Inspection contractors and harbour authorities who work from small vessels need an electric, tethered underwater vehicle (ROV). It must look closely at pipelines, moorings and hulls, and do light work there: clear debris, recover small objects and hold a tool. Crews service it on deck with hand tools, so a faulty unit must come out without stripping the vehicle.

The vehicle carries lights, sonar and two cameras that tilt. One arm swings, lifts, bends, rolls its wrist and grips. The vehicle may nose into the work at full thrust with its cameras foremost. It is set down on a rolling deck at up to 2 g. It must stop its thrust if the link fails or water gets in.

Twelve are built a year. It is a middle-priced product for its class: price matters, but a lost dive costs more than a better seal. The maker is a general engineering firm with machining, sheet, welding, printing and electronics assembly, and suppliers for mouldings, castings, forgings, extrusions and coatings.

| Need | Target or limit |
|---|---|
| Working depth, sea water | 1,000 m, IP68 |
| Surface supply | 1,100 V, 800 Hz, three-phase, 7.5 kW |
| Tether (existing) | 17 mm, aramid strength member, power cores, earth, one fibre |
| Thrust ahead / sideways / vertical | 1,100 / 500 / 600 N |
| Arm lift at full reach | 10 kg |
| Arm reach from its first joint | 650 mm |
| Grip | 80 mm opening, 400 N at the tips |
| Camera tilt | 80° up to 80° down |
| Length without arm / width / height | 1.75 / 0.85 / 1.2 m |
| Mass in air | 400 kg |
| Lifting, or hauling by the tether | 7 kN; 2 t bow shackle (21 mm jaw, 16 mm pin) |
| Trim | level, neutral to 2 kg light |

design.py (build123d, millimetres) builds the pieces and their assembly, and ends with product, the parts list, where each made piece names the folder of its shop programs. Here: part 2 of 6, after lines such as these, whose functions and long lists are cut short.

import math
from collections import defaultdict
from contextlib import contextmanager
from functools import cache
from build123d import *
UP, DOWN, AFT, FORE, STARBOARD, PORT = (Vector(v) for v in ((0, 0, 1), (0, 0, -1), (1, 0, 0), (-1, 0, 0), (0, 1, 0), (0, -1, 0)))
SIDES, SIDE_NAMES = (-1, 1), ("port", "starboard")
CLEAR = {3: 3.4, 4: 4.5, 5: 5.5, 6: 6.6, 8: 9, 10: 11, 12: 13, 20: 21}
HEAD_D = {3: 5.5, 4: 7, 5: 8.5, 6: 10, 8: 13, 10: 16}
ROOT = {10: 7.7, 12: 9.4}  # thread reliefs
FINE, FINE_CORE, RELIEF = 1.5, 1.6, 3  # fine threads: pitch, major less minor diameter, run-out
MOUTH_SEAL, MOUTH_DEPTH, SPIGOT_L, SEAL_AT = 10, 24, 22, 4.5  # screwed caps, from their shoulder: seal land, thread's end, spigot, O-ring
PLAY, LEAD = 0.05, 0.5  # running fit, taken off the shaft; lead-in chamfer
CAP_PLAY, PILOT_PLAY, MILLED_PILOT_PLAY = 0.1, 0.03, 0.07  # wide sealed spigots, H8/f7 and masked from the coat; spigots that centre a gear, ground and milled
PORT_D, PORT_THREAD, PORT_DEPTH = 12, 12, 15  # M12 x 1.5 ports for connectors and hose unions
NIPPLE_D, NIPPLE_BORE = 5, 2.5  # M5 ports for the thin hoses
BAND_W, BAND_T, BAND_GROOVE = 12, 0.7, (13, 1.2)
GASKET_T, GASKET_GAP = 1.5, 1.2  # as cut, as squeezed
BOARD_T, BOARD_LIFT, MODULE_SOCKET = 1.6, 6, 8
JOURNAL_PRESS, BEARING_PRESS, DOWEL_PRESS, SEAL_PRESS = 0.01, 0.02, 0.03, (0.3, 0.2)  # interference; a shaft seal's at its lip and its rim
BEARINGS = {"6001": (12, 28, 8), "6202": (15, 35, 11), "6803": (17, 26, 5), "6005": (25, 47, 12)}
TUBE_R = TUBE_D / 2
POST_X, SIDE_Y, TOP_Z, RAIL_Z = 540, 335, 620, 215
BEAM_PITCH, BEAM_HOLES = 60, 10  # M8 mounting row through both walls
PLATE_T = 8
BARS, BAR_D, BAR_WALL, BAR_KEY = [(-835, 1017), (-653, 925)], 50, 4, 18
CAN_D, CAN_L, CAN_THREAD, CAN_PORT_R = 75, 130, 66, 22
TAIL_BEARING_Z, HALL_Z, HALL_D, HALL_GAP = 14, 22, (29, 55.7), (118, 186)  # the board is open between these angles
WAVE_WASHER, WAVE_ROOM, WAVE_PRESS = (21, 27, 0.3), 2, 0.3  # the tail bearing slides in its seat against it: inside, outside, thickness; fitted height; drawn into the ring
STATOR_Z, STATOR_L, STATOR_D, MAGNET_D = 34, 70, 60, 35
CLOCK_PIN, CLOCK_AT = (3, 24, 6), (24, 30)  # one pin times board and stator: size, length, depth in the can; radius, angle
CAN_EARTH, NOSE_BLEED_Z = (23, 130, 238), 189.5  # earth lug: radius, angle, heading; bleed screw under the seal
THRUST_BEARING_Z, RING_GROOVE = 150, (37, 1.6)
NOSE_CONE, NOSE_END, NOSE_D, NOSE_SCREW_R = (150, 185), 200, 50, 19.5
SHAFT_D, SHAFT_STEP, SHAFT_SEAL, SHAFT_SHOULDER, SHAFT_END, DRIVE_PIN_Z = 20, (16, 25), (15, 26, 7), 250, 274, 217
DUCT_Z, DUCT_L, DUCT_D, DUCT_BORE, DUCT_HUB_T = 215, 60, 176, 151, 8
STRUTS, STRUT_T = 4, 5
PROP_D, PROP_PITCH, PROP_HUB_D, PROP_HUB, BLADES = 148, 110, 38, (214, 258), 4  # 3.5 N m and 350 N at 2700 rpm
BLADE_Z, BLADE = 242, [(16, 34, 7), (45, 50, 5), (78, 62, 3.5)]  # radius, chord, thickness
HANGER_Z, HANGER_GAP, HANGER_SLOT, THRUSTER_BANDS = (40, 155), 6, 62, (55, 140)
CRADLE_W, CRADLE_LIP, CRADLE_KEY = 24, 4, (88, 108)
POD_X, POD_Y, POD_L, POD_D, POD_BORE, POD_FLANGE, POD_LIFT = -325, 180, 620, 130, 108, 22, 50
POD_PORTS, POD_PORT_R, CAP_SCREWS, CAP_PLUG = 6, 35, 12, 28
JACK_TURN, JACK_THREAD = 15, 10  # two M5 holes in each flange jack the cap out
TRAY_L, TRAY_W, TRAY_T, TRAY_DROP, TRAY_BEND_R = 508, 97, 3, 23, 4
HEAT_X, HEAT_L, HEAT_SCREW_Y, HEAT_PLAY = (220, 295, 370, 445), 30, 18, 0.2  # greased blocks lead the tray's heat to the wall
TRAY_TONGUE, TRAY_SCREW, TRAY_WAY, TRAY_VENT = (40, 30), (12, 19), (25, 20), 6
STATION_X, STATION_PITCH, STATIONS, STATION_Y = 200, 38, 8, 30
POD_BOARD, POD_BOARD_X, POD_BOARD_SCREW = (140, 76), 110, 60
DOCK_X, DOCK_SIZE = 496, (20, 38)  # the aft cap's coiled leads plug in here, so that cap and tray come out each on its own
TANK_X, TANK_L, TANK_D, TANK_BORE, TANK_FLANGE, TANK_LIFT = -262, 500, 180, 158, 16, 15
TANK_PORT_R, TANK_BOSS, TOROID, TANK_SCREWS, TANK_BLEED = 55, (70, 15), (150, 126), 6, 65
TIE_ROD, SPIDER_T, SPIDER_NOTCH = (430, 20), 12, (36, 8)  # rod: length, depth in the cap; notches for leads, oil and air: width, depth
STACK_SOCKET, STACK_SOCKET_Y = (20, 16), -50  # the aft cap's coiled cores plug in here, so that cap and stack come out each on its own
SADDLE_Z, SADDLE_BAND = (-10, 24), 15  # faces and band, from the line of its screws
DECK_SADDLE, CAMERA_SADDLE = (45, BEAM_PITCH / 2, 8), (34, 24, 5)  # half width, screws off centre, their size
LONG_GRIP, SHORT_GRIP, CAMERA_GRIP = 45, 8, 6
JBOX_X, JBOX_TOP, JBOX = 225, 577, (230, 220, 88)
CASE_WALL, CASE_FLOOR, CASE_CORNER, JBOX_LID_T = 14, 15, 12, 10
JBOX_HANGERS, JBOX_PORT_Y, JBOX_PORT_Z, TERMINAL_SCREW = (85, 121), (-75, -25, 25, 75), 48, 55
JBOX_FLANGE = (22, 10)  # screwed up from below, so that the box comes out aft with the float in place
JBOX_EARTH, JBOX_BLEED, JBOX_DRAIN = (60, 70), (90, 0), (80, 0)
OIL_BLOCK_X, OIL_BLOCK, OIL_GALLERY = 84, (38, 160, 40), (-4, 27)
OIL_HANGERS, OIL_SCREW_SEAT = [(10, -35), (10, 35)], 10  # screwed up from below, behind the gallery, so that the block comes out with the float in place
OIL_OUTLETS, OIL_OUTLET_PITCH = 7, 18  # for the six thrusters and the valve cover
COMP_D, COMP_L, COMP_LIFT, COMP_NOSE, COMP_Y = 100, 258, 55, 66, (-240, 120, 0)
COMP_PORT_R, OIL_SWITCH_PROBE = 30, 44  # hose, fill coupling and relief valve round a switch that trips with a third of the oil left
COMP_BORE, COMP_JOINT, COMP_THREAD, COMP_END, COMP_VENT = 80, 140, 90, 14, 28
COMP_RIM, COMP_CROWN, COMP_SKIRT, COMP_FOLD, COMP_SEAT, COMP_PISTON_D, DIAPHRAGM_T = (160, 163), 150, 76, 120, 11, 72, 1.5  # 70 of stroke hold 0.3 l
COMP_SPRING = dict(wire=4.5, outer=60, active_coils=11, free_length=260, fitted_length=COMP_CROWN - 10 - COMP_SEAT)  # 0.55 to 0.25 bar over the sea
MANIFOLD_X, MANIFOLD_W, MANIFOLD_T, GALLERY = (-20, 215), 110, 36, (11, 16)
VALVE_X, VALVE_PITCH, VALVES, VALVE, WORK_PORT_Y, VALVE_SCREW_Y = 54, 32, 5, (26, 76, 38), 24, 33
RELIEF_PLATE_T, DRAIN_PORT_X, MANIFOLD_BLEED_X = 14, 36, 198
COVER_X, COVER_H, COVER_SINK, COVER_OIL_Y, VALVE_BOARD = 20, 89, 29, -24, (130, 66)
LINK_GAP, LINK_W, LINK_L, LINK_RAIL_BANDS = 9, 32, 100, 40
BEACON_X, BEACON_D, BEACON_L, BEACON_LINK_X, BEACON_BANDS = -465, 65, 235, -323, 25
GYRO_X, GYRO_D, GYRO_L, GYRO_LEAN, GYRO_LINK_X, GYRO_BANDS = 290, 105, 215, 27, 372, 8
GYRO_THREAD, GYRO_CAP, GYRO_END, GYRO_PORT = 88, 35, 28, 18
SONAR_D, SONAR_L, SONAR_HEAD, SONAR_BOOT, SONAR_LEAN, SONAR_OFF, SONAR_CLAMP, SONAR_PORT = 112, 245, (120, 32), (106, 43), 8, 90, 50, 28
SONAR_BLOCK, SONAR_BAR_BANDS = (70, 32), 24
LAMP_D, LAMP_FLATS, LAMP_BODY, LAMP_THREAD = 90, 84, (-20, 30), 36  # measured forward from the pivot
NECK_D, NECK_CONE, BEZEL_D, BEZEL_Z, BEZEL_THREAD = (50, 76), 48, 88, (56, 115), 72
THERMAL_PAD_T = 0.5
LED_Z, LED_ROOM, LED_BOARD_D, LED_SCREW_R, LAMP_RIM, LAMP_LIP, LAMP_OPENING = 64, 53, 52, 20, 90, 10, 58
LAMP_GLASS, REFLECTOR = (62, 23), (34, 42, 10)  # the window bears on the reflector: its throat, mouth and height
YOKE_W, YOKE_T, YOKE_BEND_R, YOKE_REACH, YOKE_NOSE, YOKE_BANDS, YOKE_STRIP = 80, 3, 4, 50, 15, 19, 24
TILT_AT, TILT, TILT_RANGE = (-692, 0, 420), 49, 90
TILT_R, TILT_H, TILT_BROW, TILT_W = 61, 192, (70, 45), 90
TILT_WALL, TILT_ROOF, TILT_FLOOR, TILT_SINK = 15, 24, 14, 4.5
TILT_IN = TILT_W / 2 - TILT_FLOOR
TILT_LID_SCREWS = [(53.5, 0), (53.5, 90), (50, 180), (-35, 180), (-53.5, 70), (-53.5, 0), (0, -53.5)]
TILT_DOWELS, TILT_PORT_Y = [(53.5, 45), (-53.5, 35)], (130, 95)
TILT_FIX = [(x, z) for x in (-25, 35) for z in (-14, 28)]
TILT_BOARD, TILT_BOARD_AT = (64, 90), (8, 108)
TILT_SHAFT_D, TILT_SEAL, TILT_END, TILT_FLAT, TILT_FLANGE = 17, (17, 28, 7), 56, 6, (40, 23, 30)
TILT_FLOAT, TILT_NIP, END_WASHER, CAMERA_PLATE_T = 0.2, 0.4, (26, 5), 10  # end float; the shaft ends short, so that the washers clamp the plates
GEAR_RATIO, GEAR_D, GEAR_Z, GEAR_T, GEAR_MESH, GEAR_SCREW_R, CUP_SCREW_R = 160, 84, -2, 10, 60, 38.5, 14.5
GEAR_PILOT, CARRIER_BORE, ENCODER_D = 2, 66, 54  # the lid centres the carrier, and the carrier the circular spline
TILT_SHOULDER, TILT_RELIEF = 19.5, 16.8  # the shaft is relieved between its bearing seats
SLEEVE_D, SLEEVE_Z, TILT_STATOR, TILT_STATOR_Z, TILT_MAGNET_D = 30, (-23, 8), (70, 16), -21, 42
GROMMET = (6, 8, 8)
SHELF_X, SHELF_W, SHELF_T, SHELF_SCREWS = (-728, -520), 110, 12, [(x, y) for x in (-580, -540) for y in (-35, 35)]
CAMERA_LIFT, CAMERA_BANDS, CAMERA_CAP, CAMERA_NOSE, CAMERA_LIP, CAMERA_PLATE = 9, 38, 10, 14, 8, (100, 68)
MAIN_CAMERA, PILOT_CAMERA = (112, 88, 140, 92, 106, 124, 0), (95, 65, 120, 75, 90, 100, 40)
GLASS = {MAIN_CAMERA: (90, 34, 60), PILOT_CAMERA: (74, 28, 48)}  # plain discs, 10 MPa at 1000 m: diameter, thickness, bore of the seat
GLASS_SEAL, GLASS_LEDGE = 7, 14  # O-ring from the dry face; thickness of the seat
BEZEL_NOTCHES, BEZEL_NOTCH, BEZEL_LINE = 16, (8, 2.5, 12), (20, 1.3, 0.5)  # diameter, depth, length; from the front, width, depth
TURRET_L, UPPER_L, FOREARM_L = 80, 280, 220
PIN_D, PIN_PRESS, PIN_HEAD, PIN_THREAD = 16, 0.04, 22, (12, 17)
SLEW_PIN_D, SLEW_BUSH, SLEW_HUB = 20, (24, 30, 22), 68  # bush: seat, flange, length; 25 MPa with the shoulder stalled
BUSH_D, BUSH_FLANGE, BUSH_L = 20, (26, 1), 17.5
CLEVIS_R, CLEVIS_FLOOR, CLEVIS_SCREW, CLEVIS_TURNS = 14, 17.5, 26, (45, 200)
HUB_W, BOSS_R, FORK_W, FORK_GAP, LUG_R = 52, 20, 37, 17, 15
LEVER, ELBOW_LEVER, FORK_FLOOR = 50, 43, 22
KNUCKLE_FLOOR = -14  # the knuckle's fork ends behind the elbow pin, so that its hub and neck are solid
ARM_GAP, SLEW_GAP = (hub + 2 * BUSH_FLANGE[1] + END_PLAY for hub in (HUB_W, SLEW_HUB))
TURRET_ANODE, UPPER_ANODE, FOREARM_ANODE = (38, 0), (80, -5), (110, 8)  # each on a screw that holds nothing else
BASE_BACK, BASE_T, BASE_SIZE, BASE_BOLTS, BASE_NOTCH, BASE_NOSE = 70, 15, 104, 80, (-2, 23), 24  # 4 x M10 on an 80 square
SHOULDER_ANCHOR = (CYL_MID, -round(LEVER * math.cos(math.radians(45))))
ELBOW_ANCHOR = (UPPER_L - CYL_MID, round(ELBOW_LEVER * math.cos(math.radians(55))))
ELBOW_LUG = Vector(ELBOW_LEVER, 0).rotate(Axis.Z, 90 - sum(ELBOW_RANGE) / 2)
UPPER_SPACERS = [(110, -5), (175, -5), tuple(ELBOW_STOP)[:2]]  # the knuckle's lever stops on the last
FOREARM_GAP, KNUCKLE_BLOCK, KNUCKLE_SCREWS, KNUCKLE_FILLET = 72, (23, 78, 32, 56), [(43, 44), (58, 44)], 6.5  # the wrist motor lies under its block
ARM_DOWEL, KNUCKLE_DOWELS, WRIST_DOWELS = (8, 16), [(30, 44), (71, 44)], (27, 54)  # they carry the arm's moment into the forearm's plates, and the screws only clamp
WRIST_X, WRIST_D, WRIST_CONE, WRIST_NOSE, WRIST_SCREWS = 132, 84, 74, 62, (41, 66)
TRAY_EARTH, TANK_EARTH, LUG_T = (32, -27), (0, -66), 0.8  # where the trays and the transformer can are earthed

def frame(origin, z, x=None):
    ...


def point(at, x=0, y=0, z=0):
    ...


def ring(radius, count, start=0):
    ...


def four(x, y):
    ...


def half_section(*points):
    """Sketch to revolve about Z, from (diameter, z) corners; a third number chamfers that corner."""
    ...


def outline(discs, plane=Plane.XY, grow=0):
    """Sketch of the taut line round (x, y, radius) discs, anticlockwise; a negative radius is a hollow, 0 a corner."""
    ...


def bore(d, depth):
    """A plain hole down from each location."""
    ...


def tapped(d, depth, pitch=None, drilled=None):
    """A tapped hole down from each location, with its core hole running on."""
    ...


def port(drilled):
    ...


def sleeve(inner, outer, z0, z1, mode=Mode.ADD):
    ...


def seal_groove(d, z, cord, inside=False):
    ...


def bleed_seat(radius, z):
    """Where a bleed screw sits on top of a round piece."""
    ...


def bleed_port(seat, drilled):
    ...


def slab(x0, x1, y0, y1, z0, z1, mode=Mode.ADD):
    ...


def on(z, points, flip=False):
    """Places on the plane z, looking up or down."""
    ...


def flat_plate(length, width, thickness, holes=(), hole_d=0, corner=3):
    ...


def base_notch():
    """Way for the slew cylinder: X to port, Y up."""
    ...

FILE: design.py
# ======================================================================== Thruster
def screwed_mouth(d, z, sign=-1):
    """Corners of a bore that takes screwed_spigot(): seal land, thread and run-out, from the mouth at z inward."""
    return [(d + 2, z, 1), (d + 2, z + sign * MOUTH_SEAL), (d, z + sign * MOUTH_SEAL), (d, z + sign * MOUTH_DEPTH), (d - FINE_CORE, z + sign * MOUTH_DEPTH)]


def screwed_spigot(d, z):
    """Corners from its tip up to the shoulder at z: thread, relief and seal land."""
    land = z - MOUTH_SEAL + LEAD
    return [(d, z - SPIGOT_L, 1), (d, z - MOUTH_SEAL - RELIEF), (d - 2.5, z - MOUTH_SEAL - RELIEF), (d - 2.5, land), (d + 2 - CAP_PLAY, land, LEAD), (d + 2 - CAP_PLAY, z)]


CLOCK_HOLE, CAN_EARTH_HOLE = ring(CLOCK_AT[0], 1, CLOCK_AT[1]), ring(CAN_EARTH[0], 1, CAN_EARTH[1])
NOSE_BLEED = bleed_seat(NOSE_D / 2, NOSE_BLEED_Z)


def make_motor_can():
    _, seat, _ = BEARINGS["6001"]
    room, top = STATOR_D - 4, STATOR_Z + STATOR_L
    with BuildPart() as can:
        revolve(half_section((0, 0), (CAN_D, 0, 2), (CAN_D, CAN_L, LEAD), *screwed_mouth(CAN_THREAD, CAN_L), (CAN_THREAD - FINE_CORE, top), (STATOR_D, top, 1),
                             (STATOR_D, STATOR_Z), (room, STATOR_Z), (room, HALL_Z), (seat, HALL_Z, LEAD), (seat, TAIL_BEARING_Z - WAVE_ROOM),
                             (0, TAIL_BEARING_Z - WAVE_ROOM)), Axis.Z)
        with on(0, [(0, -CAN_PORT_R)], flip=True):
            port(HALL_Z)
        with on(0, [(0, 0)], flip=True):  # oil port
            bore(NIPPLE_D, TAIL_BEARING_Z)
        with on(HALL_Z, CLOCK_HOLE):
            bore(CLOCK_PIN[0] - DOWEL_PRESS, CLOCK_PIN[2] + 2)
        with on(HALL_Z, CAN_EARTH_HOLE):
            tapped(3, 9)
    return can.part


def make_motor_nose():
    _, seat, width = BEARINGS["6202"]
    tip, stop, seal_z = CAN_L - SPIGOT_L, THRUST_BEARING_Z + width, NOSE_END - SHAFT_SEAL[2]
    with BuildPart() as nose:
        revolve(half_section((52, tip, 1), *screwed_spigot(CAN_THREAD, CAN_L), (CAN_D, CAN_L, LEAD), (CAN_D, NOSE_CONE[0]), (NOSE_D, NOSE_CONE[1]), (NOSE_D, NOSE_END, LEAD),
                             (SHAFT_SEAL[1], NOSE_END, LEAD), (SHAFT_SEAL[1], seal_z), (20, seal_z), (20, seal_z - 3), (29, seal_z - 3), (29, stop), (seat, stop),
                             (seat, THRUST_BEARING_Z - 6, 1), (52, THRUST_BEARING_Z - 6)), Axis.Z)
        seal_groove(CAN_THREAD + 2, CAN_L - SEAL_AT, 2.5)
        sleeve(seat, RING_GROOVE[0], THRUST_BEARING_Z - RING_GROOVE[1], THRUST_BEARING_Z, Mode.SUBTRACT)
        with on(NOSE_END, ring(NOSE_SCREW_R, 3)):
            tapped(4, 10)
        bleed_port(NOSE_BLEED, NOSE_D / 2 - 2)
    return nose.part


SHAFT_CLIP_Z = THRUST_BEARING_Z + BEARINGS["6202"][2]
SHAFT_ROUNDS = [(BEARINGS["6001"][0] + JOURNAL_PRESS, TAIL_BEARING_Z, TAIL_BEARING_Z + BEARINGS["6001"][2]), (BEARINGS["6202"][0] + JOURNAL_PRESS, THRUST_BEARING_Z, SHAFT_CLIP_Z),
                (SHAFT_SEAL[0] - PLAY, SHAFT_CLIP_Z + 1.35, SHAFT_SHOULDER)]  # ground: the two journals and the seal's land


def make_thruster_shaft():
    (tail, start, shoulder), (front, _, _), (land, groove_end, _) = SHAFT_ROUNDS
    (step, rise), seat = SHAFT_STEP, SHAFT_D - PLAY
    with BuildPart() as shaft:
        revolve(half_section((0, start), (tail, start, LEAD), (tail, shoulder), (step, shoulder, LEAD), (step, rise), (seat, rise, LEAD), (seat, THRUST_BEARING_Z),
                             (front, THRUST_BEARING_Z), (front, SHAFT_CLIP_Z), (12, SHAFT_CLIP_Z), (12, groove_end), (land, groove_end),  # DIN 6799-12
                             (land, SHAFT_SHOULDER, LEAD), (ROOT[10], SHAFT_SHOULDER), (ROOT[10], SHAFT_SHOULDER + RELIEF), (10, SHAFT_SHOULDER + RELIEF),
                             (10, SHAFT_END, 1), (0, SHAFT_END)), Axis.Z)
        with Locations(frame((0, 0, DRIVE_PIN_Z), (1, 0, 0))):
            Hole((4 - DOWEL_PRESS) / 2)
    return shaft.part


def make_duct():
    throat, outside, end, hub_top = DUCT_BORE / 2, DUCT_D / 2, DUCT_Z + DUCT_L, NOSE_END + DUCT_HUB_T
    with BuildPart() as duct:
        revolve(outline([(outside - 4, DUCT_Z + 4, 4), (outside - 20, DUCT_Z + 25, 20), (outside - 5, end - 2, 2), (throat + 3, end - 2, 2),
                         (throat + 30, end - 22, 30), (throat + 30, DUCT_Z + 20, 30)], Plane.XZ), Axis.Z)
        sleeve(20, NOSE_D, NOSE_END, hub_top)
        for k in range(STRUTS):
            with BuildSketch(Plane.XZ.rotated((0, 0, 360 * (k + 0.5) / STRUTS))):
                Polygon((NOSE_D / 2 - 1.5, NOSE_END), (NOSE_D / 2 + 4, NOSE_END), (outside - 4, DUCT_Z + 2), (outside - 4, DUCT_Z + 13), (throat - 4, DUCT_Z + 11),
                        (NOSE_D / 2 - 1.5, hub_top), align=None)
            extrude(amount=STRUT_T / 2, both=True)
        with on(hub_top, ring(NOSE_SCREW_R, 3)):
            bore(CLEAR[4], DUCT_HUB_T)
    return duct.part


@cache
def make_right_propeller():
    journal = BEARINGS["6202"][0]
    with BuildPart() as blade:
        for radius, chord, thickness in BLADE:
            with BuildSketch(Plane.YZ.offset(radius)), Locations((0, BLADE_Z)):
                SlotOverall(chord, thickness, rotation=math.degrees(math.atan(PROP_PITCH / (2 * math.pi * radius))))
        loft()
        Cylinder(PROP_D / 2, 4 * SHAFT_END, rotation=(0, 0, 180), mode=Mode.INTERSECT)
    with BuildPart() as propeller:
        revolve(half_section((journal + 0.3, PROP_HUB[0]), (PROP_HUB_D, PROP_HUB[0], 1), (PROP_HUB_D, PROP_HUB[1], 1), (10.5, PROP_HUB[1]), (10.5, SHAFT_SHOULDER),
                             (journal + 0.3, SHAFT_SHOULDER)), Axis.Z)
        with Locations(*(Rot(0, 0, 360 * (k + 0.5) / BLADES) for k in range(BLADES))):
            add(blade.part)
        slab(-15, 15, -2.15, 2.15, PROP_HUB[0], DRIVE_PIN_Z + 2.3, Mode.SUBTRACT)
    return propeller.part


def make_left_propeller():
    with BuildPart() as propeller:
        add(mirror(make_right_propeller(), Plane.XZ, mode=Mode.PRIVATE))
    return propeller.part


def make_thruster_cradle():
    seat = CAN_D / 2 + HANGER_GAP
    with BuildPart() as cradle:
        slab(-CRADLE_W / 2, CRADLE_W / 2, CAN_D / 2 - 3, seat + CRADLE_LIP, HANGER_Z[0], NOSE_CONE[0])
        for z0, z1 in ((0, CRADLE_KEY[0]), (CRADLE_KEY[1], NOSE_END)):
            slab(-PLATE_T / 2 - 0.15, PLATE_T / 2 + 0.15, seat, seat + CRADLE_LIP, z0, z1, Mode.SUBTRACT)
        Cylinder(CAN_D / 2, 2 * NOSE_END, mode=Mode.SUBTRACT)
    return cradle.part


def round_board(outer, inner, holes, hole_d, thickness=BOARD_T):
    with BuildPart() as board:
        with BuildSketch():
            Circle(outer / 2)
            Circle(inner / 2, mode=Mode.SUBTRACT)
            with Locations(*holes):
                Circle(hole_d / 2, mode=Mode.SUBTRACT)
        extrude(amount=thickness)
    return board.part


def make_hall_board():
    with BuildPart() as board:
        add(round_board(HALL_D[1], HALL_D[0], [(0, -CAN_PORT_R)], 7))
        with Locations(*CLOCK_HOLE):
            Hole(CLOCK_PIN[0] / 2 + PLAY)
        with BuildSketch():  # room for the earth lug
            Polygon((0, 0), *(ring(HALL_D[1], 1, turn)[0] for turn in HALL_GAP), align=None)
        extrude(amount=BOARD_T, mode=Mode.SUBTRACT)
    return board.part


# ======================================================================== Housings and saddles
def can_tube(d, inner, length, bleed=None):
    seat = inner + 2
    with BuildPart() as tube:
        revolve(half_section((seat, 0, 1), (d, 0, LEAD), (d, length, LEAD), (seat, length, 1), (seat, length - CAP_PLUG - 2), (inner, length - CAP_PLUG - 2),
                             (inner, CAP_PLUG + 2), (seat, CAP_PLUG + 2)), Axis.Z)
        for z in (0, length):
            with on(z, cap_screws(d), flip=not z):
                tapped(5, 12)
        if bleed:
            bleed_port(bleed, d / 4)
    return tube.part


def cap_screws(d):
    return ring(d / 2 - 5, CAP_SCREWS if d == POD_D else TANK_SCREWS)


CAP_SEALS = (-8, -19)


def can_cap(d, inner, flange, ports, boss=None):
    plug = inner + 2 - CAP_PLAY
    with BuildPart() as cap:
        revolve(half_section((0, flange), (d, flange, LEAD), (d, 0, LEAD), (plug, 0), (plug, -CAP_PLUG, 1.5), (0, -CAP_PLUG)), Axis.Z)
        for z in CAP_SEALS:
            seal_groove(inner + 2, z, 3.5)
        with on(flange, cap_screws(d)):
            bore(CLEAR[5], flange)
        with on(flange, ring(d / 2 - 5, 2, JACK_TURN)):
            CounterBoreHole(5 / 2, CLEAR[5] / 2, flange - JACK_THREAD, flange)
        with on(flange, ports):
            port(flange + CAP_PLUG)
        if boss:
            with on(-CAP_PLUG, [(0, 0)]):
                Cylinder(boss[0] / 2, boss[1], align=(Align.CENTER, Align.CENTER, Align.MAX))
            with on(-CAP_PLUG - boss[1], [(0, 0)], flip=True):
                tapped(12, 24)
            with on(-CAP_PLUG, [TANK_EARTH], flip=True):
                tapped(3, 9)
        else:
            with on(-CAP_PLUG, TRAY_FIX, flip=True):
                tapped(5, 12)
    return cap.part


POD_PORT_AT, TANK_PORT_AT = [*ring(POD_PORT_R, POD_PORTS, 30), (0, 0)], ring(TANK_PORT_R, 3, 90)
STACK_SOCKET_SCREWS = [(s * STATION_Y, STACK_SOCKET_Y) for s in SIDES]
TANK_BLEED_SEAT = bleed_seat(TANK_D / 2, TANK_BLEED)
TRAY_FIX = [(s * TRAY_SCREW[0], TRAY_SCREW[1] - TRAY_DROP) for s in SIDES]
STATION = [STATION_X + k * STATION_PITCH for k in range(STATIONS)]
POD_BOARD_HOLES = four(POD_BOARD_SCREW, STATION_Y)
HEAT_SCREWS = [(x, s * HEAT_SCREW_Y) for x in HEAT_X for s in SIDES]


def make_pod_tube():
    return can_tube(POD_D, POD_BORE, POD_L)


def make_pod_cap():
    return can_cap(POD_D, POD_BORE, POD_FLANGE, POD_PORT_AT)


def make_transformer_tube():
    return can_tube(TANK_D, TANK_BORE, TANK_L, TANK_BLEED_SEAT)


def make_transformer_cap():
    return can_cap(TANK_D, TANK_BORE, TANK_FLANGE, TANK_PORT_AT, TANK_BOSS)


def make_stack_spider():
    """Carries the free end of the toroids; it insulates, or tie rod and can would form a shorted turn."""
    with BuildPart() as spider:
        with BuildSketch():
            Circle(TANK_BORE / 2 - 0.3)
            Circle(12.5 / 2, mode=Mode.SUBTRACT)
            with PolarLocations(TANK_BORE / 2, 4):
                RectangleRounded(2 * SPIDER_NOTCH[1], SPIDER_NOTCH[0], 3, mode=Mode.SUBTRACT)
        extrude(amount=SPIDER_T)
        with Locations(*STACK_SOCKET_SCREWS):
            Hole(3 / 2)
    return spider.part


def make_heat_bridge():
    """Round the pod's axis Z, under the tray."""
    with BuildPart() as bridge:
        Cylinder((POD_BORE - HEAT_PLAY) / 2, HEAT_L)
        slab(-POD_D, POD_D, -TRAY_DROP, POD_D, -HEAT_L, HEAT_L, Mode.SUBTRACT)
        with Locations(*(frame((s * HEAT_SCREW_Y, -TRAY_DROP, 0), (0, 1, 0)) for s in SIDES)):
            tapped(3, 9)
    return bridge.part


def tray_plan(start):
    """The tray seen from above; its tongue begins at start."""
    tongue, half = TRAY_TONGUE[0] / 2, TRAY_W / 2
    return [(start, -tongue), (18, -tongue), (36, -half), (TRAY_L, -half), (TRAY_L, half), (36, half), (18, tongue), (start, tongue)]


def make_tray():
    outer = TRAY_BEND_R + TRAY_T
    with BuildPart() as tray:
        with BuildSketch():
            Polygon(*tray_plan(outer), align=None)
            with Locations((TRAY_WAY[0], 0)):
                Circle(TRAY_WAY[1] / 2, mode=Mode.SUBTRACT)
        extrude(amount=TRAY_T)
        with BuildSketch(Plane.XZ):
            with Locations((outer, outer)):
                Circle(outer)
                Circle(TRAY_BEND_R, mode=Mode.SUBTRACT)
            Rectangle(outer, outer, align=Align.MIN, mode=Mode.INTERSECT)
            with Locations((0, outer)):
                Rectangle(TRAY_T, TRAY_TONGUE[1] - outer, align=Align.MIN)
        extrude(amount=TRAY_TONGUE[0] / 2, both=True)
        with Locations(*(frame((TRAY_T, s * TRAY_SCREW[0], TRAY_SCREW[1]), AFT) for s in SIDES)):
            bore(CLEAR[5], TRAY_T)
        with Locations(frame((TRAY_T, 0, TRAY_DROP), AFT)):
            bore(TRAY_VENT, TRAY_T)
        with on(TRAY_T, [TRAY_EARTH, *((x, s * STATION_Y) for x in (POD_BOARD_X - POD_BOARD_SCREW, POD_BOARD_X + POD_BOARD_SCREW, *STATION, DOCK_X) for s in SIDES)]):
            bore(3, TRAY_T)
        with on(TRAY_T, HEAT_SCREWS):
            CounterSinkHole(CLEAR[3] / 2, 1.15 * 3, counter_sink_angle=90)
    return tray.part


def make_control_board():
    return flat_plate(*POD_BOARD, BOARD_T, POD_BOARD_HOLES, 3.2)


def make_fuse_board():
    return flat_plate(*POD_BOARD, BOARD_T, POD_BOARD_HOLES, 3.2)


def saddle(d, lift, grip, kind):
    """Seat round Z, foot toward -Y; the band runs in a groove under the foot."""
    half, off, screw = kind
    foot = -d / 2 - lift
    with BuildPart() as block:
        slab(-half, half, foot, -round(math.sqrt(d * d / 4 - (half - 3) ** 2)), *SADDLE_Z)
        Hole(d / 2)
        slab(-half, half, foot, foot + BAND_GROOVE[1], SADDLE_BAND - BAND_GROOVE[0] / 2, SADDLE_BAND + BAND_GROOVE[0] / 2, Mode.SUBTRACT)
        with Locations(*(frame((s * off, 0, 0), (0, 1, 0)) for s in SIDES)):
            CounterBoreHole(CLEAR[screw] / 2, screw, -foot - grip, d + lift)
    return block.part


def make_pod_saddle():
    return saddle(POD_D, POD_LIFT, LONG_GRIP, DECK_SADDLE)


def make_transformer_saddle():
    return saddle(TANK_D, TANK_LIFT, SHORT_GRIP, DECK_SADDLE)


def make_slung_saddle():
    return saddle(COMP_D, COMP_LIFT, LONG_GRIP, DECK_SADDLE)


def make_main_saddle():
    return saddle(MAIN_CAMERA[0], CAMERA_LIFT, CAMERA_GRIP, CAMERA_SADDLE)


def make_pilot_saddle():
    return saddle(PILOT_CAMERA[0], CAMERA_LIFT, CAMERA_GRIP, CAMERA_SADDLE)


LINK_WEB = LINK_GAP - BAND_GROOVE[1]


def rail_link(d, bands):
    """Block between the rail, round Z, and an instrument that lies toward +Y; each one's bands pass behind the other's seat."""
    centre, half = TUBE_R + LINK_GAP + d / 2, BAND_GROOVE[0] / 2
    with BuildPart() as block:
        slab(-LINK_W / 2, LINK_W / 2, TUBE_R - 4, TUBE_R + LINK_GAP + 2, -LINK_L / 2, LINK_L / 2)
        Hole(TUBE_R)
        with Locations((0, centre)):
            Hole(d / 2)
        for s in SIDES:
            slab(-LINK_W, LINK_W, TUBE_R + LINK_WEB, centre, s * LINK_RAIL_BANDS - half, s * LINK_RAIL_BANDS + half, Mode.SUBTRACT)
            slab(-LINK_W, LINK_W, 0, TUBE_R + BAND_GROOVE[1], s * bands - half, s * bands + half, Mode.SUBTRACT)
    return block.part


def make_beacon_link():
    return rail_link(BEACON_D, BEACON_BANDS)


def make_gyro_link():
    return rail_link(GYRO_D, GYRO_BANDS)


SONAR_WEB = SONAR_OFF - SONAR_D / 2 - BAND_GROOVE[1]


def make_sonar_block():
    """Crossbar round Z, sonar along X toward +Y."""
    length, height = SONAR_BLOCK
    half = BAND_GROOVE[0] / 2
    with BuildPart() as block:
        slab(-height / 2, height / 2, BAR_D / 2 - 4, SONAR_OFF - SONAR_D / 2 + 10, -length / 2, length / 2)
        Hole(BAR_D / 2)
        with Locations(frame((0, SONAR_OFF, 0), (1, 0, 0))):
            Hole(SONAR_D / 2)
        slab(-half, half, 0, BAR_D / 2 + BAND_GROOVE[1], -length, length, Mode.SUBTRACT)
        for s in SIDES:
            slab(-height, height, SONAR_WEB, SONAR_OFF, s * SONAR_BAR_BANDS - half, s * SONAR_BAR_BANDS + half, Mode.SUBTRACT)
    return block.part


# ======================================================================== Oil-filled boxes and hydraulic supply
def case_screws(length, width):
    x, y = length / 2 - CASE_WALL / 2, width / 2 - CASE_WALL / 2
    return [*four(x - 2, y - 2), *(four(round(x / 3), y) + four(x, round(y / 3)) if width > length / 1.5 else [(0, -y), (0, y)])]


def case_rim(length, width, z=0):
    with BuildSketch(Plane.XY.offset(z)) as rim:
        RectangleRounded(length, width, CASE_CORNER)
        RectangleRounded(length - 2 * CASE_WALL, width - 2 * CASE_WALL, CASE_CORNER, mode=Mode.SUBTRACT)
    return rim.sketch


def case_gasket(length, width):
    with BuildPart() as gasket:
        extrude(case_rim(length, width), GASKET_T)
        with Locations(*case_screws(length, width)):
            Hole(CLEAR[5] / 2)
    return gasket.part


JBOX_PORTS = [frame((JBOX[0] / 2, y, JBOX_PORT_Z), (1, 0, 0)) for y in JBOX_PORT_Y]
OIL_BLOCK_ENDS = [frame((OIL_GALLERY[0], s * OIL_BLOCK[1] / 2, OIL_GALLERY[1]), (0, s, 0)) for s in SIDES]
OIL_BLOCK_PORTS = [frame((-OIL_BLOCK[0] / 2, (k - (OIL_OUTLETS - 1) / 2) * OIL_OUTLET_PITCH, OIL_GALLERY[1]), (-1, 0, 0)) for k in range(OIL_OUTLETS)]


def make_junction_box():
    length, width, height = JBOX
    with BuildPart() as box:
        add(flat_plate(length, width, CASE_FLOOR, corner=CASE_CORNER))
        add(flat_plate(length, width + 2 * JBOX_FLANGE[0], JBOX_FLANGE[1], four(*JBOX_HANGERS), CLEAR[6], CASE_CORNER))
        extrude(case_rim(length, width), height)
        with on(height, case_screws(length, width)):
            tapped(5, 12)
        with on(0, [JBOX_BLEED], flip=True):
            bore(NIPPLE_D, CASE_FLOOR)
        with on(CASE_FLOOR, [(0, s * TERMINAL_SCREW) for s in SIDES]):
            tapped(4, 8)
        with on(CASE_FLOOR, [JBOX_EARTH]):
            tapped(3, 9)
        with Locations(*JBOX_PORTS):
            bore(PORT_D, CASE_WALL)
    return box.part


def make_junction_lid():
    with BuildPart() as lid:
        add(flat_plate(*JBOX[:2], JBOX_LID_T, case_screws(*JBOX[:2]), CLEAR[5], CASE_CORNER))
        with Locations(JBOX_DRAIN):
            Hole(PORT_D / 2)
    return lid.part

def make_oil_block():
    """Shares the thruster compensator's oil among the motor cans, the valve cover and the tilt unit."""
    with BuildPart() as block:
        add(flat_plate(*OIL_BLOCK))
        with Locations(*OIL_BLOCK_ENDS):
            port(OIL_BLOCK[1])
        with Locations(*OIL_BLOCK_PORTS):
            tapped(NIPPLE_D, 7, drilled=OIL_BLOCK[0] / 2 + OIL_GALLERY[0])
        with on(OIL_BLOCK[2], OIL_HANGERS):
            CounterBoreHole(CLEAR[6] / 2, (HEAD_D[6] + 1) / 2, OIL_BLOCK[2] - OIL_SCREW_SEAT)
    return block.part


def make_junction_gasket():
    return case_gasket(*JBOX[:2])


def make_box_spacer():
    length = TOP_Z - PLATE_T / 2 - JBOX_TOP
    with BuildPart() as spacer:
        revolve(half_section((CLEAR[6], 0), (20, 0, LEAD), (20, length, LEAD), (CLEAR[6], length)), Axis.Z)
    return spacer.part


COVER = (MANIFOLD_X[1] - COVER_X, MANIFOLD_W)
COVER_MID = (MANIFOLD_X[1] + COVER_X) / 2
VALVE_AT = [VALVE_X + k * VALVE_PITCH for k in range(VALVES)]
GALLERIES = [frame((x, s * GALLERY[0], GALLERY[1]), (x, 0, 0)) for x in MANIFOLD_X for s in SIDES]
WORK_PORTS = [(x, s * WORK_PORT_Y) for x in VALVE_AT for s in SIDES]
DRAIN_PORT = (DRAIN_PORT_X, GALLERY[0])  # into the return gallery
VALVE_BOARD_HOLES = four(VALVE_BOARD[0] / 2 - 5, VALVE_BOARD[1] / 2 - 5)
COVER_PORT = frame((COVER[0] / 2, 0, COVER_H - CASE_FLOOR - 14), (1, 0, 0))
COVER_OIL_PORT = frame(COVER_PORT.position + Vector(0, COVER_OIL_Y), (1, 0, 0))


def make_manifold():
    length = MANIFOLD_X[1] - MANIFOLD_X[0]
    with BuildPart() as manifold:
        with Locations((sum(MANIFOLD_X) / 2, 0)):
            add(flat_plate(length, MANIFOLD_W, MANIFOLD_T, corner=CASE_CORNER))
        with Locations(*GALLERIES):  # pressure and return, drilled from both ends
            port(length)
        with on(0, WORK_PORTS, flip=True):
            tapped(NIPPLE_D, 8, drilled=MANIFOLD_T)
        with on(0, [(MANIFOLD_BLEED_X, 0)], flip=True):  # bleeds the cover
            tapped(NIPPLE_D, 8, drilled=MANIFOLD_T)
        with on(0, [DRAIN_PORT], flip=True):
            tapped(NIPPLE_D, 7, drilled=GALLERY[1])
        with on(MANIFOLD_T, [(x, s * GALLERY[0]) for x in VALVE_AT for s in SIDES]):
            bore(4, MANIFOLD_T - GALLERY[1])
        with on(MANIFOLD_T, [(x, s * VALVE_SCREW_Y) for x in VALVE_AT for s in SIDES]):
            tapped(4, 10)
        with on(MANIFOLD_T, [(x + COVER_MID, y) for x, y in case_screws(*COVER)]):
            tapped(5, 12)
        with GridLocations(0, BEAM_PITCH, 1, 2):
            Hole(CLEAR[8] / 2)
    return manifold.part


def make_valve_cover():
    with BuildPart() as cover:
        extrude(case_rim(*COVER), COVER_H)
        with Locations((0, 0, COVER_H - CASE_FLOOR)):
            add(flat_plate(*COVER, CASE_FLOOR, corner=CASE_CORNER))
        with on(COVER_H, case_screws(*COVER)):
            CounterBoreHole(CLEAR[5] / 2, (HEAD_D[5] + 1) / 2, COVER_SINK)
        with on(COVER_H - CASE_FLOOR, VALVE_BOARD_HOLES, flip=True):
            tapped(3, 8)
        for place, d in ((COVER_PORT, PORT_D), (COVER_OIL_PORT, NIPPLE_D)):
            with Locations(place):
                bore(d, CASE_WALL)
    return cover.part


def make_valve_gasket():
    return case_gasket(*COVER)


def make_valve_board():
    return flat_plate(*VALVE_BOARD, BOARD_T, VALVE_BOARD_HOLES, 3.2)


SPRING_ROOM = COMP_SPRING["outer"] + 2
COMP_PORTS = [*ring(COMP_PORT_R, 3, 90), (0, 0)]


def make_compensator_cup():
    root = COMP_THREAD - 2.5
    with BuildPart() as cup:
        revolve(half_section((COMP_VENT, 0, 2), (COMP_D, 0, 5), (COMP_D, COMP_JOINT, LEAD), (root, COMP_JOINT), (root, COMP_JOINT + RELIEF), (COMP_THREAD, COMP_JOINT + RELIEF),
                             (COMP_THREAD, COMP_RIM[0] - 4, 1), (root, COMP_RIM[0] - 4), (root, COMP_RIM[0]), (COMP_BORE, COMP_RIM[0], LEAD), (COMP_BORE, COMP_END),
                             (SPRING_ROOM, COMP_END), (SPRING_ROOM, COMP_SEAT), (COMP_VENT, COMP_SEAT)), Axis.Z)
    return cup.part


def make_compensator_cap():
    core = COMP_THREAD - FINE_CORE
    with BuildPart() as cap:
        revolve(half_section((0, COMP_L), (COMP_D, COMP_L, 2), (COMP_D, COMP_JOINT, LEAD), (COMP_THREAD, COMP_JOINT, LEAD), (COMP_THREAD, COMP_RIM[0] - 2), (core, COMP_RIM[0] - 2),
                             (core, COMP_RIM[1]), (COMP_BORE, COMP_RIM[1], LEAD), (COMP_BORE, COMP_L - COMP_END), (0, COMP_L - COMP_END)), Axis.Z)
        with on(COMP_L, COMP_PORTS):
            bore(PORT_D, COMP_END)
    return cap.part


def make_compensator_piston():
    seat = COMP_SEAT + COMP_SPRING["fitted_length"]
    with BuildPart() as piston:
        revolve(half_section((0, COMP_CROWN), (COMP_PISTON_D, COMP_CROWN, 2), (COMP_PISTON_D, COMP_SKIRT, 1), (SPRING_ROOM, COMP_SKIRT, 1), (SPRING_ROOM, seat), (0, seat)), Axis.Z)
    return piston.part


def make_compensator_spring():
    with BuildPart() as spring:
        sleeve(COMP_SPRING["outer"] - 2 * COMP_SPRING["wire"], COMP_SPRING["outer"], 0, COMP_SPRING["fitted_length"])
    return spring.part


# ======================================================================== Gyro bottle, cameras and lamps
def module_screws(thread_d):
    return ring(thread_d / 2 - 8, 2, 90)


def screwed_cap(d, thread_d, flange, ports):
    """Shoulder at z = 0, spigot below; the instrument is screwed to its inner face."""
    with BuildPart() as cap:
        revolve(half_section((0, -SPIGOT_L), *screwed_spigot(thread_d, 0), (d, 0, LEAD), (d, flange, 1.5), (0, flange)), Axis.Z)
        seal_groove(thread_d + 2, -SEAL_AT, 2.5)
        with on(flange, ports):
            port(flange + SPIGOT_L)
        with on(-SPIGOT_L, module_screws(thread_d), flip=True):
            tapped(3, 8)
    return cap.part


GYRO_PORTS = ring(GYRO_PORT, 2)


def make_gyro_cap():
    return screwed_cap(GYRO_D, GYRO_THREAD, GYRO_CAP, GYRO_PORTS)


def make_gyro_bottle():
    with BuildPart() as bottle:
        revolve(half_section((0, GYRO_L), (GYRO_D, GYRO_L, 3), (GYRO_D, 0, LEAD), *screwed_mouth(GYRO_THREAD, 0, 1), (GYRO_THREAD - FINE_CORE, GYRO_L - GYRO_END),
                             (0, GYRO_L - GYRO_END)), Axis.Z)
    return bottle.part


def camera_ends(camera):
    """Back of the tube, and front of its bezel thread."""
    return CAMERA_CAP - camera[1], camera[2] - CAMERA_LIP - CAMERA_NOSE


def window_seat(camera):
    return camera[2] - CAMERA_LIP - GLASS[camera][1]


BEZEL_GRIP = 15


def camera_tube(camera):
    d, _, _, cap_thread, bezel_thread, _, _ = camera
    (back, front), (glass, _, opening), seat = camera_ends(camera), GLASS[camera], window_seat(camera)
    shoulder, ledge, nose, root = front - BEZEL_GRIP, seat - GLASS_LEDGE, front + CAMERA_NOSE - LEAD, bezel_thread - 2.5
    with BuildPart() as tube:
        revolve(half_section((d, back, LEAD), *screwed_mouth(cap_thread, back, 1), (cap_thread - FINE_CORE, ledge), (opening, ledge), (opening, seat, LEAD), (glass, seat), (glass, nose, 1),
                             (root, nose, LEAD), (root, front), (bezel_thread, front, 1), (bezel_thread, shoulder + RELIEF), (root, shoulder + RELIEF), (root, shoulder), (d, shoulder, LEAD)), Axis.Z)
    return tube.part


def bezel(d, thread_d, z0, thread_end, lip, z1, opening):
    core = thread_d - FINE_CORE
    with BuildPart() as ring_nut:
        revolve(half_section((thread_d, z0, LEAD), (d, z0, 1.5), (d, z1, 2), (opening + 8, z1), (opening, lip + 2), (opening, lip), (core, lip), (core, thread_end),
                             (thread_d, thread_end)), Axis.Z)
    return ring_nut.part


def window(d, thickness):
    """Plain disc that bears flat on its dry face, at z = 0."""
    with BuildPart() as glass:
        revolve(half_section((0, 0), (d - 2 * CAP_PLAY, 0, 1), (d - 2 * CAP_PLAY, thickness, LEAD), (0, thickness)), Axis.Z)
        seal_groove(d, GLASS_SEAL, 2.5)
    return glass.part


def camera_bezel(camera):
    front = camera_ends(camera)[1]
    return bezel(camera[5], camera[4], front - BEZEL_GRIP + LEAD, front + 2, front + CAMERA_NOSE, camera[2], camera[3] - 10)


def camera_window(camera):
    return window(*GLASS[camera][:2])


def make_main_tube():
    return camera_tube(MAIN_CAMERA)


def make_pilot_tube():
    return camera_tube(PILOT_CAMERA)


def make_main_cap():
    return screwed_cap(MAIN_CAMERA[0], MAIN_CAMERA[3], CAMERA_CAP, [(0, 0)])


def make_pilot_cap():
    return screwed_cap(PILOT_CAMERA[0], PILOT_CAMERA[3], CAMERA_CAP, [(0, 0)])


BEZEL_NOTCH_AT = ring((MAIN_CAMERA[5] + BEZEL_NOTCH[0]) / 2 - BEZEL_NOTCH[1], BEZEL_NOTCHES)


def make_main_bezel():
    front, d, (notch, _, length), (line, width, line_depth) = MAIN_CAMERA[2], MAIN_CAMERA[5], BEZEL_NOTCH, BEZEL_LINE
    with BuildPart() as ring_nut:
        add(camera_bezel(MAIN_CAMERA))
        sleeve(d - 2 * line_depth, d + 1, front - line - width, front - line, Mode.SUBTRACT)
        with on(front, BEZEL_NOTCH_AT):
            bore(notch, length)
    return ring_nut.part


def make_pilot_bezel():
    return camera_bezel(PILOT_CAMERA)


def make_main_window():
    return camera_window(MAIN_CAMERA)


def make_pilot_window():
    return camera_window(PILOT_CAMERA)


LAMP_PORT = frame((0, 0, LAMP_BODY[0]), (0, 0, -1), (1, 0, 0))
LED_SCREWS = ring(LED_SCREW_R, 2)
LAMP_FACE = BEZEL_Z[1] - LAMP_LIP
REFLECTOR_Z = LAMP_FACE - LAMP_GLASS[1] - REFLECTOR[2]


def make_lamp_body():
    back, front = LAMP_BODY
    with BuildPart() as body:
        revolve(half_section((0, back), (LAMP_D, back, 2), (LAMP_D, front, 2), *screwed_mouth(LAMP_THREAD, front), (LAMP_THREAD - FINE_CORE, back + PORT_DEPTH), (0, back + PORT_DEPTH)), Axis.Z)
        Box(LAMP_FLATS, LAMP_FLATS, 4 * front, mode=Mode.INTERSECT)
        with Locations(*(frame((s * LAMP_FLATS / 2, 0, 0), (s, 0, 0)) for s in SIDES)):
            tapped(8, 15)
        with Locations(LAMP_PORT):
            bore(PORT_D, PORT_DEPTH)
    return body.part


def make_lamp_neck():
    seat, shoulder, root = LAMP_BODY[1], BEZEL_Z[0], BEZEL_THREAD - 2.5
    with BuildPart() as neck:
        revolve(half_section((8, seat - SPIGOT_L), *screwed_spigot(LAMP_THREAD, seat), (NECK_D[0], seat), (NECK_D[0], seat + 4), (NECK_D[1], NECK_CONE), (NECK_D[1], shoulder, LEAD), (root, shoulder),
                             (root, shoulder + RELIEF), (BEZEL_THREAD, shoulder + RELIEF), (BEZEL_THREAD, LAMP_RIM, 1), (root, LAMP_RIM), (root, LAMP_FACE - LEAD, LEAD),
                             (LAMP_GLASS[0], LAMP_FACE - LEAD, 1), (LAMP_GLASS[0], REFLECTOR_Z), (LED_ROOM, REFLECTOR_Z), (LED_ROOM, LED_Z), (8, LED_Z)), Axis.Z)
        seal_groove(LAMP_THREAD + 2, seat - SEAL_AT, 2.5)
        with on(LED_Z, LED_SCREWS):
            tapped(3, 8)
    return neck.part


def make_lamp_bezel():
    return bezel(BEZEL_D, BEZEL_THREAD, BEZEL_Z[0] + LEAD, LAMP_RIM + 2, LAMP_FACE, BEZEL_Z[1], LAMP_OPENING)


def make_lamp_window():
    return window(*LAMP_GLASS)


def make_lamp_reflector():
    (throat, mouth, height), d = REFLECTOR, LAMP_GLASS[0] - CAP_PLAY
    with BuildPart() as reflector:
        revolve(half_section((throat, 0), (d, 0, LEAD), (d, height, LEAD), (mouth, height), (throat, 1)), Axis.Z)
    return reflector.part


def make_led_board():
    return round_board(LED_BOARD_D, 7, LED_SCREWS, 3.2)


def make_thermal_pad():
    return round_board(LED_BOARD_D, 7, LED_SCREWS, 3.2, THERMAL_PAD_T)


YOKE_SLOTS = four(YOKE_BANDS, YOKE_STRIP + 2)
YOKE_SLOT = (BAND_W + 2, 4)


def yoke_leg(pivot, root):
    """Discs of one leg, along X from the end of its bend at root."""
    return [(root, -YOKE_W / 2, 0), (root + 14, -YOKE_W / 2, 0), (pivot, 0, YOKE_NOSE), (root + 14, YOKE_W / 2, 0), (root, YOKE_W / 2, 0)]


def make_lamp_yoke():
    """Back on z = 0, legs up at both ends of X."""
    half, outer = LAMP_FLATS / 2, YOKE_BEND_R + YOKE_T
    with BuildPart() as yoke:
        with BuildSketch(Plane.XZ):
            with Locations((0, YOKE_W)):
                RectangleRounded(2 * (half + YOKE_T), 2 * YOKE_W, outer)
                RectangleRounded(2 * half, 2 * (YOKE_W - YOKE_T), YOKE_BEND_R, mode=Mode.SUBTRACT)
        extrude(amount=YOKE_W / 2, both=True)
        extrude(outline(yoke_leg(YOKE_T + YOKE_REACH, outer)[1:-1] + [(0, YOKE_W / 2, 0), (0, -YOKE_W / 2, 0)], Plane.ZY), LAMP_FLATS, both=True, mode=Mode.INTERSECT)
        with Locations(*YOKE_SLOTS):
            Box(*YOKE_SLOT, 2 * YOKE_T, mode=Mode.SUBTRACT)
        with Locations(frame((0, 0, YOKE_T + YOKE_REACH), (1, 0, 0))):
            Hole(CLEAR[8] / 2)
    return yoke.part


# ======================================================================== Tilt unit: X aft, Y up, Z to port
def tilt_outside(z):
    return outline([(0, 0, TILT_R), (TILT_R - 4, TILT_H - 4, 4), (4 - TILT_BROW[1], TILT_H - 4, 4), (30 - TILT_R, TILT_BROW[0], 30)], Plane.XY.offset(z))


def tilt_room(z):
    inner, top = TILT_R - TILT_WALL, TILT_H - TILT_ROOF - CASE_CORNER
    return outline([(0, 0, inner), (inner - CASE_CORNER, top, CASE_CORNER), (TILT_WALL + CASE_CORNER - TILT_BROW[1] - 4, top, CASE_CORNER),
                    (30 - TILT_R, TILT_BROW[0], 30 - TILT_WALL)], Plane.XY.offset(z))


def shaft_seat(sign):
    """Bearing seat inside, lip seal outside."""
    _, seat, width = BEARINGS["6803"]
    inner, outer = sign * TILT_IN, sign * TILT_W / 2
    stop, seal = inner + sign * (width + TILT_FLOAT * (sign < 0)), outer - sign * TILT_SEAL[2]
    return half_section((0, inner), (seat + 2 * LEAD, inner), (seat, inner + sign * LEAD), (seat, stop), (23, stop), (23, seal), (TILT_SEAL[1], seal),
                        (TILT_SEAL[1], outer - sign * LEAD), (TILT_SEAL[1] + 2 * LEAD, outer), (0, outer))


TILT_RIM = GASKET_GAP - TILT_IN
TILT_PORTS = [frame((TILT_R, y, 0), (1, 0, 0)) for y in TILT_PORT_Y]
TILT_BLEED = frame((TILT_R, TILT_H - TILT_ROOF - 2.5, 0), (1, 0, 0))
TILT_BOARD_HOLES = four(TILT_BOARD[0] / 2 - 5, TILT_BOARD[1] / 2 - 5)
GEAR_SCREWS, CUP_SCREWS = ring(GEAR_SCREW_R, 4, 45), ring(CUP_SCREW_R, 8)


def make_tilt_housing():
    with BuildPart() as housing:
        extrude(tilt_outside(TILT_RIM), TILT_W / 2 - TILT_RIM)
        extrude(tilt_room(TILT_RIM), TILT_IN - TILT_RIM, mode=Mode.SUBTRACT)
        revolve(shaft_seat(1), Axis.Z, mode=Mode.SUBTRACT)
        with on(TILT_RIM, TILT_LID_SCREWS, flip=True):
            tapped(4, 12)
        with on(TILT_RIM, TILT_DOWELS, flip=True):
            bore(4 - DOWEL_PRESS, 10)
        with Locations(*(frame((x, TILT_H, z), (0, 1, 0)) for x, z in TILT_FIX)):
            tapped(6, 16)
        with Locations(*TILT_PORTS):
            bore(PORT_D, TILT_WALL)
        with Locations(TILT_BLEED):
            tapped(NIPPLE_D, 8, drilled=TILT_WALL + CASE_CORNER)
    return housing.part


def make_tilt_lid():
    with BuildPart() as lid:
        extrude(tilt_outside(-TILT_W / 2), TILT_FLOOR)
        sleeve(ENCODER_D + CAP_PLAY, CARRIER_BORE - MILLED_PILOT_PLAY, -TILT_IN, GEAR_PILOT - TILT_IN)
        revolve(shaft_seat(-1), Axis.Z, mode=Mode.SUBTRACT)
        with on(-TILT_W / 2, TILT_LID_SCREWS, flip=True):
            CounterBoreHole(CLEAR[4] / 2, (HEAD_D[4] + 1) / 2, TILT_SINK)
        with Locations(*TILT_DOWELS):
            Hole(4 / 2)
        with on(-TILT_IN, GEAR_SCREWS + [(x + TILT_BOARD_AT[0], y + TILT_BOARD_AT[1]) for x, y in TILT_BOARD_HOLES]):
            tapped(3, 8)
    return lid.part


def make_tilt_gasket():
    with BuildPart() as gasket:
        extrude(tilt_outside(0), GASKET_T)
        extrude(tilt_room(0), GASKET_T, mode=Mode.SUBTRACT)
        with Locations(*TILT_LID_SCREWS, *TILT_DOWELS):
            Hole(CLEAR[4] / 2)
    return gasket.part


BEARING_W = BEARINGS["6803"][2]
TILT_SEATS = (-TILT_IN - BEARING_W, SLEEVE_Z[0], SLEEVE_Z[1] - BEARING_W, TILT_IN)
TILT_ROUNDS = [*((TILT_SHAFT_D + JOURNAL_PRESS, z, z + BEARING_W) for z in TILT_SEATS),  # ground: four bearing seats and two seal lands
               (TILT_SHAFT_D - PLAY, TILT_NIP - TILT_END, TILT_SEATS[0]), (TILT_SHAFT_D - PLAY, TILT_IN + BEARING_W, TILT_END - TILT_NIP)]


def make_tilt_shaft():
    d, land, end, (flange, low, high) = TILT_SHAFT_D + JOURNAL_PRESS, TILT_SHAFT_D - PLAY, TILT_END - TILT_NIP, TILT_FLANGE
    first, last = TILT_SEATS[0], TILT_IN + BEARING_W
    with BuildPart() as shaft:
        revolve(half_section((0, -end), (land, -end, LEAD), (land, first), (d, first), (d, SLEEVE_Z[1]), (TILT_SHOULDER, SLEEVE_Z[1]), (TILT_SHOULDER, low), (flange, low, LEAD), (flange, high, LEAD),
                             (TILT_SHOULDER, high), (TILT_SHOULDER, TILT_IN), (d, TILT_IN), (d, last), (land, last), (land, end, LEAD), (0, end)), Axis.Z)
        for seat, after in zip(TILT_SEATS, TILT_SEATS[1:3]):
            sleeve(TILT_RELIEF, TILT_SHOULDER, seat + BEARING_W, after, Mode.SUBTRACT)
        for s in SIDES:
            for k in SIDES:
                slab(-d, d, k * TILT_FLAT, k * d, s * (TILT_END - CAMERA_PLATE_T), s * TILT_END, Mode.SUBTRACT)
            with on(s * end, [(0, 0)], flip=s < 0):
                tapped(6, 14)
        with on(high, CUP_SCREWS):
            bore(4, high - low)
    return shaft.part


def make_end_washer():
    d, thickness = END_WASHER
    sink = 2.3 * 6
    with BuildPart() as washer:
        revolve(half_section((CLEAR[6], 0), (d, 0), (d, thickness, LEAD), (sink, thickness), (CLEAR[6], thickness - (sink - CLEAR[6]) / 2)), Axis.Z)
    return washer.part


def make_rotor_sleeve():
    _, outer, width = BEARINGS["6803"]
    seat, (low, high) = outer - BEARING_PRESS, SLEEVE_Z
    with BuildPart() as hollow:
        revolve(half_section((seat, low, 0.3), (SLEEVE_D, low, 0.3), (SLEEVE_D, high, 0.3), (seat, high, 0.3), (seat, high - width), (23, high - width), (23, low + width), (seat, low + width)), Axis.Z)
    return hollow.part


CARRIER_WAY = frame((0, GEAR_D / 2, (TILT_STATOR_Z - TILT_IN) / 2), (0, 1, 0))


def make_motor_carrier():
    with BuildPart() as carrier:
        revolve(half_section((CARRIER_BORE, -TILT_IN, LEAD), (GEAR_D, -TILT_IN, LEAD), (GEAR_D, GEAR_Z, LEAD), (TILT_STATOR[0], GEAR_Z, LEAD), (TILT_STATOR[0], TILT_STATOR_Z), (CARRIER_BORE, TILT_STATOR_Z)), Axis.Z)
        with Locations(*GEAR_SCREWS):
            Hole(CLEAR[3] / 2)
        with Locations(CARRIER_WAY):
            bore(GROMMET[1], 12)
    return carrier.part


def make_tilt_board():
    return flat_plate(*TILT_BOARD, BOARD_T, TILT_BOARD_HOLES, 3.2)


SHELF_MID = sum(SHELF_X) / 2


def make_tilt_shelf():
    with BuildPart() as shelf:
        add(flat_plate(SHELF_X[1] - SHELF_X[0], SHELF_W, SHELF_T, [(TILT_AT[0] + x - SHELF_MID, -z) for x, z in TILT_FIX], CLEAR[6], 10))
        with Locations(*((x - SHELF_MID, y) for x, y in SHELF_SCREWS)):
            Hole(8 / 2)
    return shelf.part


def camera_screws(camera):
    return [(x, y + camera[6]) for x, y in four(CAMERA_BANDS - SADDLE_BAND, CAMERA_SADDLE[1])]


def camera_plate(camera):
    x, y, off = CAMERA_PLATE[0] / 2 - 6, CAMERA_PLATE[1] / 2 - 6, camera[6]
    with BuildPart() as plate:
        extrude(outline([(-x, off - y, 6), *[(0, 0, 18)] * bool(off), (x, off - y, 6), (x, off + y, 6), (-x, off + y, 6)]), CAMERA_PLATE_T / 2, both=True)
        with BuildSketch():
            Circle(TILT_SHAFT_D / 2 + 0.15)
            Rectangle(2 * TILT_SHAFT_D, 2 * (TILT_FLAT + 0.15), mode=Mode.INTERSECT)
        extrude(amount=CAMERA_PLATE_T, both=True, mode=Mode.SUBTRACT)
        with Locations(*camera_screws(camera)):
            Hole(5 / 2)
    return plate.part


def make_main_plate():
    return camera_plate(MAIN_CAMERA)


def make_pilot_plate():
    return camera_plate(PILOT_CAMERA)


# ======================================================================== Arm: X along each link, Y up, Z to starboard
def make_arm_base():
    """X ahead from the slew axis, Y to port, Z up."""
    nose, thickness = BASE_NOSE, (BASE_SIZE - SLEW_GAP) / 2
    back = Plane.YZ.offset(-BASE_BACK)
    with BuildPart() as base:
        with BuildSketch(back):
            RectangleRounded(BASE_SIZE, BASE_SIZE, 8)
        extrude(amount=BASE_T)
        extrude(back * base_notch(), BASE_T, mode=Mode.SUBTRACT)
        for z in (SLEW_GAP / 2, -BASE_SIZE / 2):
            extrude(outline([(0, 0, nose), (-BASE_BACK, nose, 0), (-BASE_BACK, -nose, 0)], Plane.XY.offset(z)), thickness)
        Hole(SLEW_PIN_D / 2)
        with Locations(back), GridLocations(BASE_BOLTS, BASE_BOLTS, 2, 2):
            Hole(CLEAR[10] / 2)
    return base.part


def make_turret():
    half, high = FORK_W / 2, HUB_W / 2
    with BuildPart() as turret:
        extrude(outline([(0, -high, 0), (40, -high - 20, -20), (TURRET_L, -LEVER, LUG_R), (TURRET_L, 0, BOSS_R), (30, high, 0), (0, high, 0)]), half, both=True)
        Cylinder(half, SLEW_HUB, rotation=(90, 0, 0))
        with Locations((TURRET_L, 0)):
            Cylinder(BOSS_R, HUB_W)
        extrude(outline([(0, LEVER, LUG_R), (0, 0, half), (LUG_R, half - 2, 0)], Plane((0, 0, 0), (1, 0, 0), (0, 1, 0))), half, both=True)  # slew lever
        slab(-half, half, -FORK_GAP / 2, FORK_GAP / 2, -half, -2 * LEVER, Mode.SUBTRACT)
        slab(TURRET_L - FORK_FLOOR, 2 * TURRET_L, -2 * LEVER, LEVER, -FORK_GAP / 2, FORK_GAP / 2, Mode.SUBTRACT)
        for place, d in ((Pos(TURRET_L, 0), BUSH_D), (Pos(TURRET_L, -LEVER), PIN_D), (Rot(90, 0, 0), SLEW_BUSH[0]), (Pos(0, 0, -LEVER) * Rot(90, 0, 0), PIN_D)):
            with Locations(place):
                Hole(d / 2)
        with on(half, [TURRET_ANODE]):
            tapped(6, 14)
    return turret.part


def make_knuckle():
    x0, x1, y0, y1 = KNUCKLE_BLOCK
    with BuildPart() as knuckle:
        extrude(outline([(0, 0, BOSS_R), (BOSS_R + KNUCKLE_FILLET, y0 - KNUCKLE_FILLET, -KNUCKLE_FILLET), (x1, y0, 0), (x1, y1, 0), (x0, y1, 0), (ELBOW_LUG.X, ELBOW_LUG.Y, LUG_R)]), FORK_W / 2, both=True)
        slab(x0, x1, y0, y1, -FOREARM_GAP / 2, FOREARM_GAP / 2)
        Cylinder(BOSS_R, HUB_W)
        slab(-2 * ELBOW_LEVER, KNUCKLE_FLOOR, -LEVER, 2 * LEVER, -FORK_GAP / 2, FORK_GAP / 2, Mode.SUBTRACT)
        Hole(BUSH_D / 2)
        with Locations(ELBOW_LUG):
            Hole(PIN_D / 2)
        for s in SIDES:
            with on(s * FOREARM_GAP / 2, KNUCKLE_SCREWS, flip=s < 0):
                tapped(8, 15)
        with Locations(*KNUCKLE_DOWELS):
            Hole((ARM_DOWEL[0] - DOWEL_PRESS) / 2)
    return knuckle.part


UPPER_PINS = [(0, 0), SHOULDER_ANCHOR, ELBOW_ANCHOR, (UPPER_L, 0)]
CLEVISES = [Pos(*anchor) * Rot(0, 0, turn) for anchor, turn in zip((SHOULDER_ANCHOR, ELBOW_ANCHOR), CLEVIS_TURNS)]
UPPER_SCREWS = UPPER_SPACERS + [tuple(point(at, CLEVIS_SCREW))[:2] for at in CLEVISES]
WRIST_FIX, WRIST_PINS = ([(WRIST_X + z, 0) for z in places] for places in (WRIST_SCREWS, WRIST_DOWELS))


def arm_plate(discs, *holes):
    with BuildPart() as plate:
        extrude(outline(discs), PLATE_T)
        for places, d in holes:
            with Locations(*places):
                Hole(d / 2)
    return plate.part
